**Eight-way fuse box for vehicle and boat wiring**

**Who it is for**
- Installers and owners of cars, trailers and boats who add 12 or 24 V circuits and need them fused in one place.
- Owners want to find and change a blown fuse at the roadside, without tools.

**What it is**
- A panel-mounted box with a cover for eight standard blade fuses, each in a circuit of its own. Fuses, wires and screws are sold separately.

**Must fit**
- Blade fuses to ISO 8820-3: 19.1 x 5.1 x 18.5 mm, blades 5.2 x 0.66 mm on 9.3 mm centres.
- Wires with female connectors for 6.3 x 0.8 mm tabs (ISO 8092-1), two to a circuit.
- Panels already drilled for two M5 screws, 105 mm apart lengthwise and 5 mm crosswise. Seen from the front, the left hole is the higher one. There is no access behind the panel.

**Targets**
- Size: at most 135 x 50 x 45 mm (length, width, height off the panel), without wires and connectors.
- Current: 30 A in any one circuit and 80 A continuous in total, at 32 V DC and 50 °C ambient.
- A fuse goes in by hand with no more than 40 N.
- Terminals stay put when a connector is pushed on or pulled off with 80 N.
- A blown fuse can be seen with the cover on.
- The cover opens with finger and thumb, at no more than 25 N.
- With the cover on, vibration can't lift a fuse by more than 1.5 mm.

**Environment**
- -30 to 50 °C, with splashes of oil and fuel.
- IP23 when mounted on a flat panel with insulated connectors.

**Volume**
- 100,000 a year.

## Design

**What the brief comes down to**

Sixteen contacts must each carry 30 A, grip a blade and hold a wire. The load cases are:
- 20 N down on each contact, half of the 40 N allowed for a fuse;
- 80 N along each tab, both ways;
- a finger and thumb on the cover's latches.

Heights below count from the panel.

**1. Stand the fuses side by side, across the box**

Eight fuses end to end need 8 x 19.1 = 153 mm, more than the 135 mm allowed. Two files of four, each fuse across the box, need 2 x 19.1 mm plus two 8 mm tabs, which is 54 mm before any wall, against 50 mm. One row of eight, each fuse across the box, fits both limits.

**2. Bring the wires in at the long sides**

With no access behind the panel, tabs that point down would need the box raised by about 20 mm for the connectors, and a 36.5 mm box would pass 45 mm. So the tabs leave through the long walls, one row for each side of the circuits. They stand on edge. Flat tabs at a 10 mm pitch would leave 3.7 mm between them for two insulating sleeves; on edge they leave 9.2 mm.

**3. Set the pitch at 10 mm**

A contact is 4.8 mm wide. The plastic catches beside it need 1.75 mm a side, and the wall between cells 0.8 mm: 9.1 mm in all. Washers of 10 mm on the two screws leave 95 mm between them. The block is 89 mm long at a 10 mm pitch; at 11 mm it would be 96 mm and foul them.

**4. Make one terminal serve both rows**

The terminal is a U-shaped channel on edge, of tin-plated phosphor bronze, which conducts and stays springy. The tab fixes the strip at 0.8 mm. Two leaves, 3.6 mm wide, rise from the U and meet at 18 mm; a seated blade reaches down to 14.35 mm. One side of the U runs straight on as the tab, 2 mm off the clip's centre. Turned half round, the same piece fits the opposite row, so there is one die instead of two.

All the current passes a section of 4.2 x 0.8 = 3.4 mm² beside the leaves, about 9 A/mm² at 30 A. I estimate a grip of 10 N on the blade and 24 N to push a fuse in.

**5. Load the terminals from below**

From above, each tab would need a slot cut down through the top edge of the wall, where the cover has to seal. From below, the slots end at 11 mm and the sealing edge stays whole.

Two moulded lances hang in each cell. The terminal spreads them by 0.7 mm, and they snap under its lower edges.
- Strain: 3 x 1 x 0.7 / (2 x 10²) = 1%.
- With 10 N on each hook's nose, 1.25 mm off the lance's middle: 10/3 + 12.5/0.5 = 28 MPa.

Crush ribs in the slot squeeze the tab's root by 0.05 mm a side, against rattle. A connector's push goes into a round seat behind the U. Its pull goes through a heel and a lug into the base. If the lug's 0.9 x 0.8 mm land took all 80 N, it would bear 111 MPa, so the heel's larger land has to share it.

**6. Seal the cover's joint and leave the underside open**

A closed floor would block the way in for the terminals and hold water. The panel covers the underside instead, and the lowest live metal stays 2.8 mm above it.

The base's wall ends in a tongue at 20.5 mm, which presses into a sponge gasket in the cover's rim. The groove's floor is at 22.7 mm, so the 3 mm strip is squeezed by 0.8 mm, or 27%, before the latches give. I expect about 20% once they do.

**7. Latch the cover with two rocking levers**

Screws need a tool, and plain snap legs have to be pried. Each lever has a finger pad above, a hook below, and two bridges of about 1.6 x 1.5 mm between them that bend. The bridges lie right above the hook, so the gasket's push doesn't swing it open.

The hook reaches 0.8 mm under its catch, 12.5 mm below the pivot, so it clears after 3.7° (0.064 rad).
- Strain in bridges 2.4 mm long: 0.064 x 0.75 / 2.4 = 2.0%, and more at their rounded roots.
- Pinch, for moist nylon of 1,200 MPa: 1,200 x 0.9 x 0.064 / 2.4 = 29 N·mm, or 3 N at the pad, before friction. Dry or very cold nylon is about 2.5 times as stiff and takes 8 N. Bridges of 2.8 x 2 mm would take 13 N moist and 33 N dry, against the 25 N allowed.

Moist bridges yield at about 45 MPa, so they would bend for good from 45 x 2 x 1.6 x 1.5² / 4 = 81 N·mm, or 9 N at the pad. Beside each bridge the lever therefore has a stop, 0.5 mm from the cover. It touches at about 6° (0.104 rad), where the strain is 0.104 x 0.75 / 2.4 = 3.3% and the stress 39 MPa.

The levers sit at diagonally opposite places, each across the centre line from the nearby screw. That leaves more than 1 mm between pad and washer.

**8. Let the cover hold the fuses down**

Two ribs under the roof end at 33.5 mm. A seated fuse's top is at 32.9 mm, so the gap is 0.6 mm. The cover is PA6 in a clear grade, as common PA6 is milky. Polycarbonate is clearer, but it can crack where it is strained and wetted with oil or fuel, as these bridges are.

**Making**

- **Base, PA6-GF30, injection moulded.** Glass-filled nylon stays stiff beside warm contacts. The core forms the cells from below, and steel from above forms the tops of the lances' hooks. A slide on each long wall forms its eight slots. Windows through the ears and end walls leave the latch catches without further slides. Most faces along the mould's pull carry 0.5° of draft, or 3° at shut-offs, and slots between the ways thin the heavy sections.
- **Terminal, 1.6 million a year, one progressive die.** It works from pre-tinned strip. Bends have an inside radius of 1.6 mm, twice the thickness. Each leaf is bent 0.6° further than it sits, for preload.
- **Cover, injection moulded in a polished two-plate mould.** Steel passes through the 4 mm window between each lever's bridges to form the hook, so pad and leg taper by 3°. Steel from below passes outside the bridges and forms the undersides of the stops. "MAX. 30 A PER FUSE, 80 A IN ALL" is pad-printed in black along one long slope, 2.5 mm high, after a flame treatment that helps the ink to hold. The print isn't in the model yet.
- **Gasket, bought.** Soft silicone sponge strip, 2 x 3 mm, with its ends bonded into a loop. It is about 0.2 mm wider than its groove and stays in by itself.

**Assembly**

1. Lay the base in a nest that leaves its underside free.
2. Press in eight terminals from below until the lances click.
3. Press in the other eight, turned half round.
4. Check seating, grip on a gauge blade, and insulation.
5. Lay the gasket in the cover without a twist.
6. Press the cover on until both hooks catch.

**Check against the brief**

- **Size:** met, 120 x 45 x 36.5 mm over ears, tabs and cover.
- **Panel holes:** met, 5.3 mm holes at 105 and 5 mm, the left one higher.
- **Fuses and connectors:** met. Each fuse has a recess 19.6 x 5.3 mm at its seat; tabs are 6.3 x 0.8 mm.
- **Separate circuits at 32 V:** met. The closest terminals are 1.6 mm apart, with plastic between.
- **30 A a circuit, 80 A in total at 50 °C:** to be tested for heating. The box isn't meant for 30 A in all eight ways at once. Eight 30 A fuses fit all the same and could overheat it, so the cover shows both limits, printed on a slope where they hide no fuse.
- **Fuse force, 40 N:** to be tested; estimate 24 N. Forming scatter may take some clips to 11 N of grip. Pulling a fuse out with bare fingers is to be tested too; it stands 8.9 mm above the tray.
- **Connector force, 80 N:** to be tested, with the base hot, once the heel's share of the pull is worked out.
- **Blown fuse visible:** to be tested through the moulded PA6.
- **Cover opening, 25 N:** met by estimate, about 11 N with dry or very cold nylon. The bridges take 8 N of it. Each hook holds 6 N of the gasket's push, and its friction adds about 0.4 x 6 x 12.5 / 9 = 3 N. The pinch, with dry nylon and at -30 °C, the stops under a hard pinch, and the gasket's squeeze are to be measured.
- **Fuse lift, 1.5 mm:** met by estimate, about 1.0 mm at the two corners without a latch, and 1.2 mm once warm creep has taken the gasket's squeeze there to 9%.
- **-30 to 50 °C, oil and fuel:** not met yet. Silicone swells in fuel, so the gasket must change to a fuel-resistant sponge, such as nitrile, that stays soft at -30 °C. The rest is to be tested, above all the latches and the print.
- **IP23:** to be tested. The squeeze falls to about 15% at the free corners, and warm creep may take it to 9%. Two latches keep the cover easy to open, but this stays open: if spray gets in at those corners, the cover needs a stiffer rim or more latches.
- **Hook overlap:** 0.8 mm, but only about 0.6 mm with all play on one side, and less with moulding scatter and as moisture and heat swell the cover more than the base. Work out the swelling, check the overlap on first mouldings, and lengthen the hooks if they need it.
- **100,000 a year:** not shown yet. Moulding and stamping suit it, but the hours on the presses and at the assembly nest are to be worked out.

design.py (build123d, millimetres) builds the pieces and their assembly, and ends with product, the parts list, where each made piece names the folder of its shop programs. Its other words: bodies: what moves as one, the first standing still; joins: how the copies of a body hold; joints: a tree, each at 0 in the pose drawn; after: joints that move first; holds_by: the pair that keeps a setting, or hand, or load; flexible: thin and springy; order: each copy with the way it comes from, and how far; show: about six seconds of the product at work; stands: false if it is held, hung or bolted down; mounted: what a wall, door or bench holds; comes_out: pulls right out; part_of: the larger machine; limbs: a latch, tab or flap that bends as part of its piece; yearly: how many are made in a year; spec: the ratings, loads, sizes and flows of such a product.

FILE: design.py
"""Eight-way side-entry blade fuse box. All heights count from the mounting face."""
from math import asin, atan2, degrees, hypot, radians, tan

from build123d import *


# Ways, for blade fuses to ISO 8820-3 (ATO): 19.1 x 5.1 x 18.5, blades 5.2 x 0.66 on 9.3 centres
WAYS, PITCH, BLADE_CENTRES = 8, 10, 9.3
LONGER = 55.4  # length less width of tray, tongue, gasket and cover
DRAFT, SHUT_DRAFT, WALL, INSIDE_R = 0.5, 3, 1.5, 0.6  # the steeper draft is for faces that run on into a shut-off

# Base
BODY_L, BODY_W, BODY_R = 89, 27, 1.2
SHOULDER_Z, SHOULDER_RUN, SHOULDER_DROP = 18, 3.3, 4
STEP_W, STEP_Z = 7.2, 17
OVERALL_L, EAR_T, EAR_TIP_W, EAR_R, EAR_EDGE_R, EAR_ROOT_R = 120, 3, 18, 5, 0.4, 0.6
HOLE_D, HOLE_X, HOLE_Y = 5.3, 52.5, 2.5  # for M5 screws
MARK_D, MARK_DEEP, MARK_AT = 6, 0.3, (55.4, 6)  # a mould mark
SEAM_L, SEAM_DEEP = 76, 0.05
TONGUE_Z, TONGUE_R = 20.5, 2  # presses on the gasket
CHANNEL_W, CHANNEL_Z = 24.5, 18.1  # takes the cover's lip
TRAY_W, TRAY_WALL, TRAY_Z, SEAT_Z = 21.6, 0.95, 24, 20.7  # the fuses stand on the seat
LEAD_IN = 0.4  # on the tray, the cover's lip and its levers' legs
GUIDE_T, GUIDE_L, GUIDE_GAP = 0.9, 1.6, 5.4
POCKET_W, CORING_L = 6.3, 2.4
CELL_Z, SPINE_T, FIN_T, POST_T, GALLERY_W = 14, 3, 0.8, 1.4, 2.6  # each terminal stands in a cell of its own
LANCE_X, LANCE_T, LANCE_W, LANCE_R = 2.45, 1, 3, 0.4  # two moulded lances carry each terminal
LANCE_REACH, LANCE_LAND, LANCE_TIP, LANCE_Z = 0.75, 0.6, 0.6, 1.8  # each reaches 0.7 under the metal
CELL_PLAY = 0.05  # at a terminal's back, heel and lug
END_CORING_X = 40.5
SLOT_W, SLOT_Z = 1, 11
CRUSH_R, CRUSH_PITCH, CRUSH = 0.5, 4.4, 0.05  # two pairs of crush ribs in each slot grip the tab's root
WINDOW_L, WINDOW_W, WINDOW_X, CATCH_Z = 4, 8.4, 45.6, 12.2

STRIP_T, BEND_R, OUTLINE_R = 0.8, 1.6, 0.4
U_Y, FOOT_Z, U_Z, HEEL_Y = 3.2, 4, 8.2, 8.6  # the body is a channel that stands on edge
LEAF_Y, LEAF_W, FLARE, FLARE_TIP = 5.5, 3.6, 50, 0.9
KNEE_Z, CONTACT_Z, SLIT, PRELOAD = 9.6, 18, 0.02, 0.6  # the leaves meet, each bent PRELOAD degrees further than it sits
SLIT_X = 0.15  # the heel's leaf gives more than the tab's, so that a blade stands in the middle
LUG_Z, LUG_LAND, CORNER = 13.4, 1.2, 0.6  # lug and heel take the pull of a wire
TAB_W, TAB_L, TAB_CHAMFER, BEVEL_L, BEVEL = 6.3, 8, 0.9, 0.8, 10  # flat tab 6.3 x 0.8 to ISO 8092-1
TAB_Z, TAB_HOLE_D, TAB_HOLE_BACK, OVER_TABS = 6.8, 1.7, 4.2, 45
ROOT_H, NOTCH_L, NOTCH_DEEP = 8, 0.7, 0.4
FLUTE_Y, FLUTE_L, FLUTE_W, FLUTE_DEEP = 14.6, 4, 1, 0.2

# Cover
RIM_W, RIM_R, RIM_Z0, RIM_Z1 = 29.8, 3.4, 19.3, 23.3
HOOD_W, HOOD_Z, TOP_Z, TOP_R = 25.1, 26.1, 36.5, 0.8
ROOM_W, ROOM_R, LIP_W, LIP_Z = 22, 0.4, 24.1, 18.5
GROOVE_W, GROOVE_Z = 27.7, 22.7
RIB_Y, RIB_T, RIB_H = 6, 1.1, 1.5
LEVER_X, LEVER_Y, LEVER_T, WAIST_Z = 45.3, 6.9, 2.1, 21.5
PAD_W, LEG_W = 9.8, 6.6  # at the rim's top, from where both narrow by the shut-off's draft
PAD_Z, PAD_KNEE_Z, PAD_OUT, PAD_R, BEAD_H, BEAD_OUT = 34.8, 30.5, 1.3, 8, 1.2, 0.4
CHEEK_X, CHEEK_Z, CHEEK_FOOT_Z = 42.8, 30, 27.5
BRIDGE_Z, BRIDGE_T, BRIDGE_R, GUSSET = 23.9, 1.5, 0.7, 0.1
BRIDGES_W = 7.2  # over both bridges and the window between them
STOP_X, STOP_Z, STOP_T, STOP_PITCH = 43.3, 26.5, 0.8, 8.2  # the lever's stops meet the cheeks at about 6 degrees
HOOK_W = 4  # of the window between the bridges, at the rim's top; it narrows to the hook
HOOK_X, HOOK_Z, HOOK_LAND, HOOK_PLAY = 43.6, 9.6, 1, 0.05  # reaches 0.8 under the catch, right below the bridges
RELEASE = 5  # degrees that a lever rocks to let go

# Gasket: soft sponge that grips its groove, squeezed by 27% as drawn and by 20% once the latches take its 12 N
GASKET_T, GASKET_H, GASKET_R = 2, 3, 1.4

SLOPE, SHUT_SLOPE = tan(radians(DRAFT)), tan(radians(SHUT_DRAFT))
HALF_TURNS, SIDES = [Rot(0, 0, 180), Rot(0, 0, 0)], (1, -1)
WAY_X = [(i - (WAYS - 1) / 2) * PITCH for i in range(WAYS)]
CLIPS = [Pos(x, 0) * turn for turn in HALF_TURNS for x in WAY_X]
MID_R = BEND_R + STRIP_T / 2  # also how far a tab lies off its clip's centre
CELL_Y, TAB_TIP = BODY_W / 2 - WALL, OVER_TABS / 2
RIM_X = (RIM_W + LONGER) / 2
PIVOT_X, PIVOT_Z = (CHEEK_X + LEVER_X) / 2, BRIDGE_Z + BRIDGE_T / 2


def end_view(y, half):
    """An outline seen from the end, even about y, from its (half width, height) corners."""
    with BuildSketch(Plane.YZ) as outline:
        Polygon(*[(y + w, z) for w, z in half], *[(y - w, z) for w, z in half[::-1]], align=None)
    return outline.sketch


def make_coring():
    """The hollows that open to the base's underside."""
    with BuildPart() as cell:
        # A cell with a round seat for the terminal's back, and a deeper gallery along the side wall
        with BuildSketch():
            with Locations((0, CELL_Y)):
                Rectangle(PITCH - FIN_T, CELL_Y - SPINE_T / 2, align=(Align.CENTER, Align.MAX))
            with Locations((0, U_Y)):
                Circle(BEND_R + STRIP_T + CELL_PLAY + U_Z * SLOPE)
        extrude(amount=CELL_Z, taper=DRAFT)
        with BuildSketch():
            with Locations((0, CELL_Y)):
                Rectangle(PITCH - FIN_T, GALLERY_W, align=(Align.CENTER, Align.MAX))
        extrude(amount=CHANNEL_Z - WALL, taper=DRAFT)

        # A post behind the terminal's heel
        with BuildSketch(Plane.XY.offset(CHANNEL_Z)):
            with Locations((-MID_R, HEEL_Y + CELL_PLAY - (CHANNEL_Z - U_Z) * SLOPE)):
                Rectangle(POST_T + 2 * CHANNEL_Z * SLOPE, BODY_W / 2 - HEEL_Y, align=(Align.CENTER, Align.MIN))
        extrude(amount=-CHANNEL_Z, taper=DRAFT, mode=Mode.SUBTRACT)

    with BuildPart() as coring:
        with Locations(*CLIPS):
            add(cell.part)

        # Coring under the shoulders
        with BuildSketch():
            with GridLocations(END_CORING_X + BODY_L / 2 - WALL, 0, 2, 1):
                Rectangle(BODY_L / 2 - WALL - END_CORING_X, 2 * CELL_Y)
        extrude(amount=SHOULDER_Z - SHOULDER_DROP, taper=DRAFT)

        # A window through each end wall and ear leaves the catch above it
        with BuildSketch():
            with Locations(*[turn * Pos(WINDOW_X - WINDOW_L / 2, LEVER_Y) for turn in HALF_TURNS]):
                Rectangle(WINDOW_L, WINDOW_W)
        extrude(amount=CATCH_Z, taper=SHUT_DRAFT)
    return coring.part


def lance_outline(low):
    """A lance seen from the end, from the height low up into the cell's roof."""
    return end_view(LEAF_Y, [(LANCE_W / 2 + (z - FOOT_Z) * SHUT_SLOPE, z) for z in (low, CELL_Z + LANCE_R)])


def make_lances():
    """Two arms that hang in a cell; the terminal pushes them apart, and their hooks snap under its lower edges."""
    face, back = [x + (CELL_Z - FOOT_Z) * SLOPE for x in (LANCE_X, LANCE_X + LANCE_T)]
    tip, nose = back - (CELL_Z - LANCE_Z) * SLOPE, LANCE_X - LANCE_REACH
    hook = [(LANCE_X, FOOT_Z), (nose, FOOT_Z), (nose, FOOT_Z - LANCE_LAND), (tip - LANCE_TIP, LANCE_Z), (tip, LANCE_Z)]
    root = [(back, CELL_Z), (back + 2 * LANCE_R, CELL_Z), (back, CELL_Z + LANCE_R), (face, CELL_Z)]
    with BuildPart() as lances:
        with BuildSketch(Plane.XZ) as profile:
            Polygon(*hook, *root, align=None)
            fillet(profile.vertices().sort_by_distance(root[0])[0], LANCE_R)
            mirror(about=Plane.YZ)
        extrude(amount=-CELL_Y)
        extrude(lance_outline(0), PITCH / 2, both=True, mode=Mode.INTERSECT)
    return lances.part


def make_base():
    with BuildPart() as base:
        # Ears
        with BuildSketch() as plan:
            side = [(OVERALL_L / 2, EAR_TIP_W / 2), (BODY_L / 2, BODY_W / 2), (-BODY_L / 2, BODY_W / 2), (-OVERALL_L / 2, EAR_TIP_W / 2)]
            Polygon(*side, *[(-x, -y) for x, y in side], align=None)
            by_x = plan.vertices().group_by(Axis.X)
            fillet(by_x[0] + by_x[-1], EAR_R)
        extrude(amount=EAR_T, taper=DRAFT)

        # Block with sloping shoulders, a step in each, and the tongue on top
        with BuildPart() as block:
            with BuildSketch():
                Rectangle(BODY_L, BODY_W)
            extrude(amount=SHOULDER_Z, taper=DRAFT)
            top = block.faces().sort_by(Axis.Z)[-1]
            chamfer(top.edges().filter_by(Axis.Y), SHOULDER_RUN, SHOULDER_DROP, reference=top)
            fillet(block.edges().filter_by(Plane.XY, reverse=True), BODY_R)
        roots = base.edges().filter_by(Axis.Y).filter_by_position(Axis.Z, EAR_T / 2, 2 * EAR_T)
        fillet(roots.filter_by_position(Axis.X, -BODY_L / 2, BODY_L / 2), EAR_ROOT_R)
        rims = base.edges().filter_by_position(Axis.Z, EAR_T / 2, 2 * EAR_T)
        fillet(rims.filter_by(lambda edge: abs(edge.center().X) > WINDOW_X), EAR_EDGE_R)
        with BuildSketch():
            Rectangle(BODY_L, STEP_W)
        extrude(amount=STEP_Z, taper=DRAFT)
        with BuildSketch():
            RectangleRounded(BODY_W + LONGER, BODY_W, TONGUE_R)
        extrude(amount=TONGUE_Z, taper=DRAFT)

        # Each long wall lies a trace deeper between two mould seams
        with BuildSketch(Plane.XY.offset(RIM_Z0)):
            with GridLocations(0, BODY_W + WALL - 2 * (SEAM_DEEP + RIM_Z0 * SLOPE), 1, 2):
                Rectangle(SEAM_L, WALL)
        extrude(amount=-RIM_Z0, taper=DRAFT, mode=Mode.SUBTRACT)

        # Channel for the cover's lip, and the tray with a pair of guides at each end of a fuse
        with BuildSketch(Plane.XY.offset(TONGUE_Z)):
            RectangleRounded(CHANNEL_W + LONGER, CHANNEL_W, TONGUE_R - (BODY_W - CHANNEL_W) / 2)
        extrude(amount=CHANNEL_Z - TONGUE_Z, taper=DRAFT, mode=Mode.SUBTRACT)
        with BuildSketch(Plane.XY.offset(CHANNEL_Z)):
            RectangleRounded(TRAY_W + LONGER, TRAY_W, INSIDE_R)
        extrude(amount=TRAY_Z - CHANNEL_Z, taper=DRAFT)
        top = base.faces().sort_by(Axis.Z)[-1]
        chamfer(top.edges(), LEAD_IN, 2 * LEAD_IN, reference=top)
        with BuildSketch(Plane.XY.offset(TRAY_Z)):
            room = TRAY_W - 2 * TRAY_WALL
            Rectangle(2 * WAY_X[-1] + GUIDE_GAP, room)
            with GridLocations(PITCH, room - GUIDE_L, WAYS, 2), GridLocations(GUIDE_GAP + GUIDE_T, 0, 2, 1):
                Rectangle(GUIDE_T, GUIDE_L, mode=Mode.SUBTRACT)
        extrude(amount=SEAT_Z - TRAY_Z, taper=DRAFT, mode=Mode.SUBTRACT)

        # Pockets down to the cells, and coring between the ways
        with BuildSketch(Plane.XY.offset(SEAT_Z)):
            with GridLocations(PITCH, BLADE_CENTRES, WAYS, 2):
                Rectangle(2 * (LANCE_X + (SEAT_Z - FOOT_Z) * SLOPE), POCKET_W)
        extrude(amount=CELL_Z - SEAT_Z, taper=DRAFT, mode=Mode.SUBTRACT)
        with BuildSketch(Plane.XY.offset(SEAT_Z)):
            with GridLocations(PITCH, 0, WAYS - 1, 1):
                Rectangle(CORING_L, BLADE_CENTRES + POCKET_W)
        extrude(amount=CELL_Z + WALL - SEAT_Z, taper=DRAFT, mode=Mode.SUBTRACT)

        # Cells with their lances, and a slot from each through the side wall, for the tab
        add(make_coring(), mode=Mode.SUBTRACT)
        with Locations(*CLIPS):
            add(make_lances())
        with BuildSketch(*[clip * Pos(MID_R, CELL_Y + WALL / 2) * Plane.XZ.location for clip in CLIPS]):
            Trapezoid(SLOT_W + 2 * SLOT_Z * SLOPE, SLOT_Z, 90 - DRAFT, align=(Align.CENTER, Align.MIN))
            with Locations((0, TAB_Z)), GridLocations(STRIP_T + 2 * (CRUSH_R - CRUSH), CRUSH_PITCH, 2, 2):
                Circle(CRUSH_R, mode=Mode.SUBTRACT)
        extrude(amount=WALL, both=True, mode=Mode.SUBTRACT)

        with Locations(*[turn * Pos(HOLE_X, -HOLE_Y, EAR_T) for turn in HALF_TURNS]):
            Hole(HOLE_D / 2)
        with Locations((*MARK_AT, EAR_T)):
            Hole(MARK_D / 2, MARK_DEEP)
    return base.part


def leaf(side):
    """Lean and straight length of a leaf between its knee and its flare; side is 1 for the tab's and -1 for the heel's."""
    across, up = side * SLIT_X + (SLIT + STRIP_T) / 2 + MID_R, CONTACT_Z - KNEE_Z
    span = hypot(across, up)
    return degrees(asin(2 * MID_R / span) - atan2(across, up)), (span**2 - 4 * MID_R**2) ** 0.5


def side_outline(side, leaf_z):
    """Lower and upper edge of one side from the U outward, as (distance out, height), with its leaf leaf_z high."""
    near, far = LEAF_Y - LEAF_W / 2, LEAF_Y + LEAF_W / 2
    prong = [(near, U_Z), (near, leaf_z), (far, leaf_z), (far, U_Z)]
    if side < 0:
        return [(HEEL_Y, FOOT_Z)], prong + [(HEEL_Y - CORNER, U_Z), (HEEL_Y, U_Z - CORNER)]
    neck, wall = TAB_TIP - TAB_L, CELL_Y - LUG_Z * SLOPE - CELL_PLAY
    step = [(far, FOOT_Z), (HEEL_Y, TAB_Z - ROOT_H / 2)]
    lug = [(HEEL_Y, U_Z), (HEEL_Y, LUG_Z), (wall - CORNER, LUG_Z), (wall, LUG_Z - CORNER), (wall, LUG_Z - CORNER - LUG_LAND),
           (wall - CORNER, TAB_Z + ROOT_H / 2)]
    tab = [(neck - NOTCH_L, ROOT_H / 2), (neck, TAB_W / 2 - NOTCH_DEEP), (neck + NOTCH_L, TAB_W / 2),
           (TAB_TIP - TAB_CHAMFER, TAB_W / 2), (TAB_TIP, TAB_W / 2 - TAB_CHAMFER)]
    return step + [(y, TAB_Z - h) for y, h in tab], prong + lug + [(y, TAB_Z + h) for y, h in tab]


def make_terminal():
    with BuildPart() as terminal:
        # The U, which is the terminal's back
        with BuildSketch(Plane.XY.offset(FOOT_Z)):
            with BuildLine():
                CenterArc((0, U_Y), MID_R, 180, 180)
            trace(line_width=STRIP_T)
        extrude(amount=U_Z - FOOT_Z)

        # The U's two sides, each with a leaf; the leaves press a fuse's blade with about 10 N
        for side in SIDES:
            lower, upper = side_outline(side, KNEE_Z)
            with BuildSketch(Plane.YZ.offset(side * MID_R)) as plate:
                Polygon((U_Y, FOOT_Z), *lower, *upper[::-1], (U_Y, U_Z), align=None)
                fillet([plate.vertices().sort_by_distance(p)[0] for p in lower[:-1] + upper[:-1] if p[1] != KNEE_Z], OUTLINE_R)
            extrude(amount=STRIP_T / 2, both=True)
            lean, length = leaf(side)
            with BuildSketch(Plane.XZ.offset(-LEAF_Y)):
                with BuildLine():
                    knee = JernArc((side * MID_R, KNEE_Z), (0, 1), MID_R, side * lean)
                    run = PolarLine(knee @ 1, length, direction=knee % 1)
                    flare = JernArc(run @ 1, run % 1, MID_R, -side * (lean + FLARE))
                    PolarLine(flare @ 1, FLARE_TIP, direction=flare % 1)
                trace(line_width=STRIP_T)
            extrude(amount=LEAF_W / 2, both=True)

        # The tab's bevelled nose, its detent hole and its flute
        with BuildSketch():
            bevel = [(BEND_R, TAB_TIP - BEVEL_L), (BEND_R + BEVEL_L * tan(radians(BEVEL)), TAB_TIP), (BEND_R, TAB_TIP)]
            Polygon(*bevel, align=None)
            Polygon(*[(2 * MID_R - x, y) for x, y in bevel[::-1]], align=None)
        extrude(amount=SLOT_Z, mode=Mode.SUBTRACT)
        face = Plane.YZ.offset(BEND_R)
        with BuildSketch(face):
            with Locations((TAB_TIP - TAB_HOLE_BACK, TAB_Z)):
                Circle(TAB_HOLE_D / 2)
        extrude(amount=STRIP_T, mode=Mode.SUBTRACT)
        with BuildSketch(face):
            with Locations((FLUTE_Y, TAB_Z)):
                SlotOverall(FLUTE_L, FLUTE_W)
        extrude(amount=FLUTE_DEEP, mode=Mode.SUBTRACT)
    return terminal.part


def lever_half(width, z):
    """Half the width of pad or leg, and the height z at which it has it."""
    return width / 2 - abs(z - RIM_Z1) * SHUT_SLOPE, z


def lever_outline():
    """The right lever seen from the end: a wide pad on a narrow leg."""
    leg = [lever_half(LEG_W, z) for z in (HOOK_Z + HOOK_LAND, WAIST_Z - (PAD_W - LEG_W) / 2)]
    pad = [lever_half(PAD_W, z) for z in (WAIST_Z, RIM_Z1, PAD_Z)]
    return end_view(LEVER_Y, [(leg[0][0] - LEAD_IN, HOOK_Z), *leg, *pad])


def hook_outline():
    """The right lever's hook and the window above it, seen from the end."""
    half = [lever_half(HOOK_W, z) for z in (HOOK_Z, RIM_Z1)]
    return end_view(LEVER_Y, [*half, (HOOK_W / 2 + (PAD_KNEE_Z - RIM_Z1) * SLOPE, PAD_KNEE_Z)])


def make_lever_window():
    """The opening between the right lever's two bridges, which reaches down to its hook."""
    top, wall = CATCH_Z - HOOK_PLAY, (ROOM_W + LONGER) / 2
    with BuildPart() as window:
        with BuildSketch(Plane.XZ):
            Polygon((HOOK_X, top), (LEVER_X - (PAD_KNEE_Z - top) * SLOPE, top), (LEVER_X, PAD_KNEE_Z), (wall, PAD_KNEE_Z), (wall, RIM_Z1),
                    (RIM_X, RIM_Z1), (RIM_X + (RIM_Z1 - RIM_Z0) * SLOPE, RIM_Z0), align=None)
        extrude(amount=-RIM_W)
        extrude(hook_outline(), OVERALL_L / 2, mode=Mode.INTERSECT)
    return window.part

def make_lever():
    """The cover's right latch: a finger pad and a hook that rock on two bridges, each on a cheek."""
    back, top, wall = LEVER_X + LEVER_T, CATCH_Z - HOOK_PLAY, (ROOM_W + LONGER + WALL) / 2
    notch_z, inner = BRIDGE_Z + BRIDGE_T, LEVER_X - (PAD_KNEE_Z - top) * SLOPE - GUSSET
    hook = [(inner, top), (HOOK_X, top), (HOOK_X, top - HOOK_LAND), (LEVER_X, HOOK_Z), (back - (PAD_KNEE_Z - HOOK_Z) * SLOPE, HOOK_Z)]
    pad = [(back, PAD_KNEE_Z), (back + PAD_OUT - BEAD_OUT, PAD_Z - BEAD_H - BEAD_OUT), (back + PAD_OUT, PAD_Z - BEAD_H),
           (back + PAD_OUT, PAD_Z), (LEVER_X + PAD_OUT, PAD_Z), (LEVER_X, PAD_KNEE_Z)]
    notch = [(LEVER_X - (PAD_KNEE_Z - notch_z) * SLOPE, notch_z), (CHEEK_X + (CHEEK_Z - notch_z) * SLOPE, notch_z)]
    cheek = [(CHEEK_X, CHEEK_Z), (wall, CHEEK_Z), (wall, RIM_Z0), (RIM_X + GUSSET, RIM_Z0)]
    arch = [(RIM_X + GUSSET + (BRIDGE_Z - RIM_Z0) * SLOPE, BRIDGE_Z), (inner - (BRIDGE_Z - top) * SLOPE, BRIDGE_Z)]
    rounds = {BRIDGE_R: notch + arch, PAD_R: [pad[0]], BEAD_OUT: [*pad[3:5], hook[-1], cheek[0]]}
    with BuildPart() as lever:
        with BuildSketch(Plane.XZ) as profile:
            Polygon(*hook, *pad, *notch, *cheek, *arch, align=None)
            for radius, corners in rounds.items():
                fillet([profile.vertices().sort_by_distance(p)[0] for p in corners], radius)
        extrude(amount=-RIM_W)
        extrude(lever_outline(), OVERALL_L / 2, mode=Mode.INTERSECT)
        add(make_lever_window(), mode=Mode.SUBTRACT)

        # Each cheek is thin above the foot that its bridge springs from
        with BuildSketch(Plane.XY.offset(CHEEK_FOOT_Z)):
            with Locations((PIVOT_X, LEVER_Y)):
                Rectangle(PIVOT_X - wall, LEG_W, align=(Align.MAX, Align.CENTER))
        extrude(amount=CHEEK_Z - CHEEK_FOOT_Z, taper=-DRAFT, mode=Mode.SUBTRACT)

        # The bridges are narrower than the pad, which leaves room beside each for a stop on the lever
        with BuildSketch(Plane.XY.offset(RIM_Z0)):
            with Locations((PIVOT_X, LEVER_Y)), GridLocations(0, BRIDGES_W + PAD_W, 1, 2):
                Rectangle(LEVER_X - CHEEK_X, PAD_W)
        extrude(amount=STOP_Z - RIM_Z0, mode=Mode.SUBTRACT)
        with BuildSketch(Plane.XY.offset(STOP_Z)):
            with Locations((STOP_X, LEVER_Y)), GridLocations(0, STOP_PITCH, 1, 2):
                Rectangle(LEVER_X + STOP_T - STOP_X, STOP_T, align=(Align.MIN, Align.CENTER))
        extrude(amount=CHEEK_Z - STOP_Z, taper=DRAFT)

        # The hook is as wide as the window that it is formed through
        with BuildPart(mode=Mode.SUBTRACT):
            with BuildSketch(Plane.XZ):
                Polygon((HOOK_X, HOOK_Z), (inner + (top - HOOK_Z) * SLOPE, HOOK_Z), (inner, top), (HOOK_X, top), align=None)
            extrude(amount=-RIM_W)
            extrude(hook_outline(), OVERALL_L / 2, mode=Mode.SUBTRACT)
    return lever.part

def make_cover():
    with BuildPart() as cover:
        # Slope, hood and rim
        with BuildSketch(Plane.XY.offset(RIM_Z1)) as rim:
            RectangleRounded(RIM_W + LONGER, RIM_W, RIM_R)
        extrude(amount=HOOD_Z - RIM_Z1, taper=degrees(atan2((RIM_W - HOOD_W) / 2, HOOD_Z - RIM_Z1)))
        extrude(cover.faces().sort_by(Axis.Z)[-1], TOP_Z - HOOD_Z, taper=DRAFT)
        extrude(rim.sketch, RIM_Z0 - RIM_Z1, taper=DRAFT)
        fillet(cover.edges().group_by(Axis.Z)[-1], TOP_R)
        with Locations(*HALF_TURNS):
            add(make_lever())

        # Gasket groove, with the lip inside it
        with BuildSketch(Plane.XY.offset(RIM_Z0)):
            RectangleRounded(GROOVE_W + LONGER, GROOVE_W, RIM_R - (RIM_W - GROOVE_W) / 2)
        extrude(amount=GROOVE_Z - RIM_Z0, taper=DRAFT, mode=Mode.SUBTRACT)
        with BuildSketch(Plane.XY.offset(GROOVE_Z)):
            RectangleRounded(LIP_W + LONGER, LIP_W, INSIDE_R)
        extrude(amount=LIP_Z - GROOVE_Z, taper=DRAFT)

        # Room for the fuses, and two ribs that keep them down
        with BuildSketch(Plane.XY.offset(LIP_Z)):
            RectangleRounded(ROOM_W + LONGER, ROOM_W, INSIDE_R)
        extrude(amount=TOP_Z - WALL - LIP_Z, taper=DRAFT, mode=Mode.SUBTRACT)
        fillet(cover.edges(Select.LAST).group_by(Axis.Z)[-1], ROOM_R)
        lip = cover.faces().filter_by(Plane.XY).sort_by_distance((0, LIP_W / 2, LIP_Z))[0]
        chamfer(lip.inner_wires()[0].edges(), LEAD_IN, 2 * LEAD_IN, reference=lip)
        with BuildSketch(Plane.XY.offset(TOP_Z - WALL)):
            with GridLocations(0, 2 * RIB_Y, 1, 2):
                Rectangle(ROOM_W + LONGER, RIB_T)
        extrude(amount=-RIB_H, taper=DRAFT)
    return cover.part


def make_gasket():
    width = (LIP_W + GROOVE_W) / 2
    with BuildPart() as gasket:
        with BuildSketch():
            for out, mode in ((GASKET_T, Mode.ADD), (-GASKET_T, Mode.SUBTRACT)):
                RectangleRounded(width + LONGER + out, width + out, GASKET_R + out / 2, mode=mode)
        extrude(amount=-GASKET_H)
    return gasket.part


if __name__ == "__main__":
    terminal = make_terminal()
    assembly = Compound(children=[
        Location() * make_base(),  # Base-1
        *[clip * terminal for clip in CLIPS],  # Terminal
        Location() * make_cover(),  # Cover-1
        Location((0, 0, GROOVE_Z)) * make_gasket(),  # Gasket-1
    ])

TERMINALS = [f"Terminal-{i + 1}" for i in range(2 * WAYS)]
PINCHED = {"right latch": RELEASE, "left latch": RELEASE}
LIMB_X, LIFT = CHEEK_X + (LEVER_X - CHEEK_X) / 6, 30
product = {
    "name": "Eight-way blade fuse box",
    "yearly": 100000,
    "pieces": {
        "Base": {"folder": "base", "material": "PA6-GF30", "finish": "#38383a plastic"},
        "Terminal": {"folder": "terminal", "material": "phosphor bronze", "finish": "tin", "flexible": True},
        "Cover": {"folder": "cover", "material": "PA6", "finish": "clear"},
        "Gasket": {"bought": "soft silicone sponge strip 2 x 3, ends bonded", "material": "foam", "finish": "white rubber", "grams": 0.3},
    },
    "bodies": {"base": ["Base-1", *TERMINALS], "cover": ["Cover-1", "Gasket-1"]},
    "joins": [*[[name, "Base-1", "snap"] for name in TERMINALS], ["Gasket-1", "Cover-1", "press"]],
    "limbs": [  # the bridges bend along their length
        {"name": "right latch", "of": "Cover-1", "box": [[LIMB_X, 0, 0], [OVERALL_L / 2, RIM_W / 2, TOP_Z]],
         "at": [PIVOT_X, LEVER_Y, PIVOT_Z], "axis": [0, -1, 0], "range": [0, RELEASE]},
        {"name": "left latch", "of": "Cover-1", "box": [[-OVERALL_L / 2, -RIM_W / 2, 0], [-LIMB_X, 0, TOP_Z]],
         "at": [-PIVOT_X, -LEVER_Y, PIVOT_Z], "axis": [0, 1, 0], "range": [0, RELEASE]}],
    # Shut, the cover is held by its hooks against the gasket; the hand holds it only once it is off
    "joints": [{"name": "lift", "type": "slide", "on": "base", "moves": "cover", "at": [0, 0, RIM_Z0], "axis": [0, 0, 1],
                "range": [0, LIFT], "comes_out": True, "after": PINCHED, "holds_by": "hand"}],
    "order": [
        {"put": ["Base-1"]},
        {"put": TERMINALS[:WAYS], "from": [0, 0, -1], "travel": 25},
        {"put": TERMINALS[WAYS:], "from": [0, 0, -1], "travel": 25},
        {"group": "lid", "steps": [{"put": ["Cover-1"]}, {"put": ["Gasket-1"], "from": [0, 0, -1], "travel": 20}]},
        {"put": ["@lid"], "from": [0, 0, 1], "travel": LIFT}],
    "show": [
        {"move": PINCHED, "seconds": 0.8},
        {"move": {"lift": LIFT}, "seconds": 1.6},
        {"move": {"lift": LIFT}, "seconds": 1.2},
        {"move": {"lift": 0}, "seconds": 1.6},
        {"move": dict.fromkeys(PINCHED, 0), "seconds": 0.6}],
    "stands": False,
    "mounted": ["Base-1"],
    "part_of": "vehicle wiring",
    "spec": {
        "size": [OVERALL_L, OVER_TABS, TOP_Z], "volts": 32,  # 30 A a way, 80 A continuous in all; fuses, wires and screws are the installer's
        "ip": 23,  # on a panel, with insulated connectors: only the cover's joint is sealed, the underside drains
        "loads": [  # a fuse's blade going in, and a wire's connector coming off and going on
            {"on": "Terminal-1", "newtons": 20, "way": [0, 0, -1], "at": [WAY_X[0], -LEAF_Y, CONTACT_Z]},
            {"on": "Terminal-1", "newtons": 80, "way": [0, -1, 0], "at": [WAY_X[0] - MID_R, -OVER_TABS / 2, TAB_Z]},
            {"on": "Terminal-2", "newtons": 80, "way": [0, 1, 0], "at": [WAY_X[1] - MID_R, -OVER_TABS / 2, TAB_Z]}]},
}
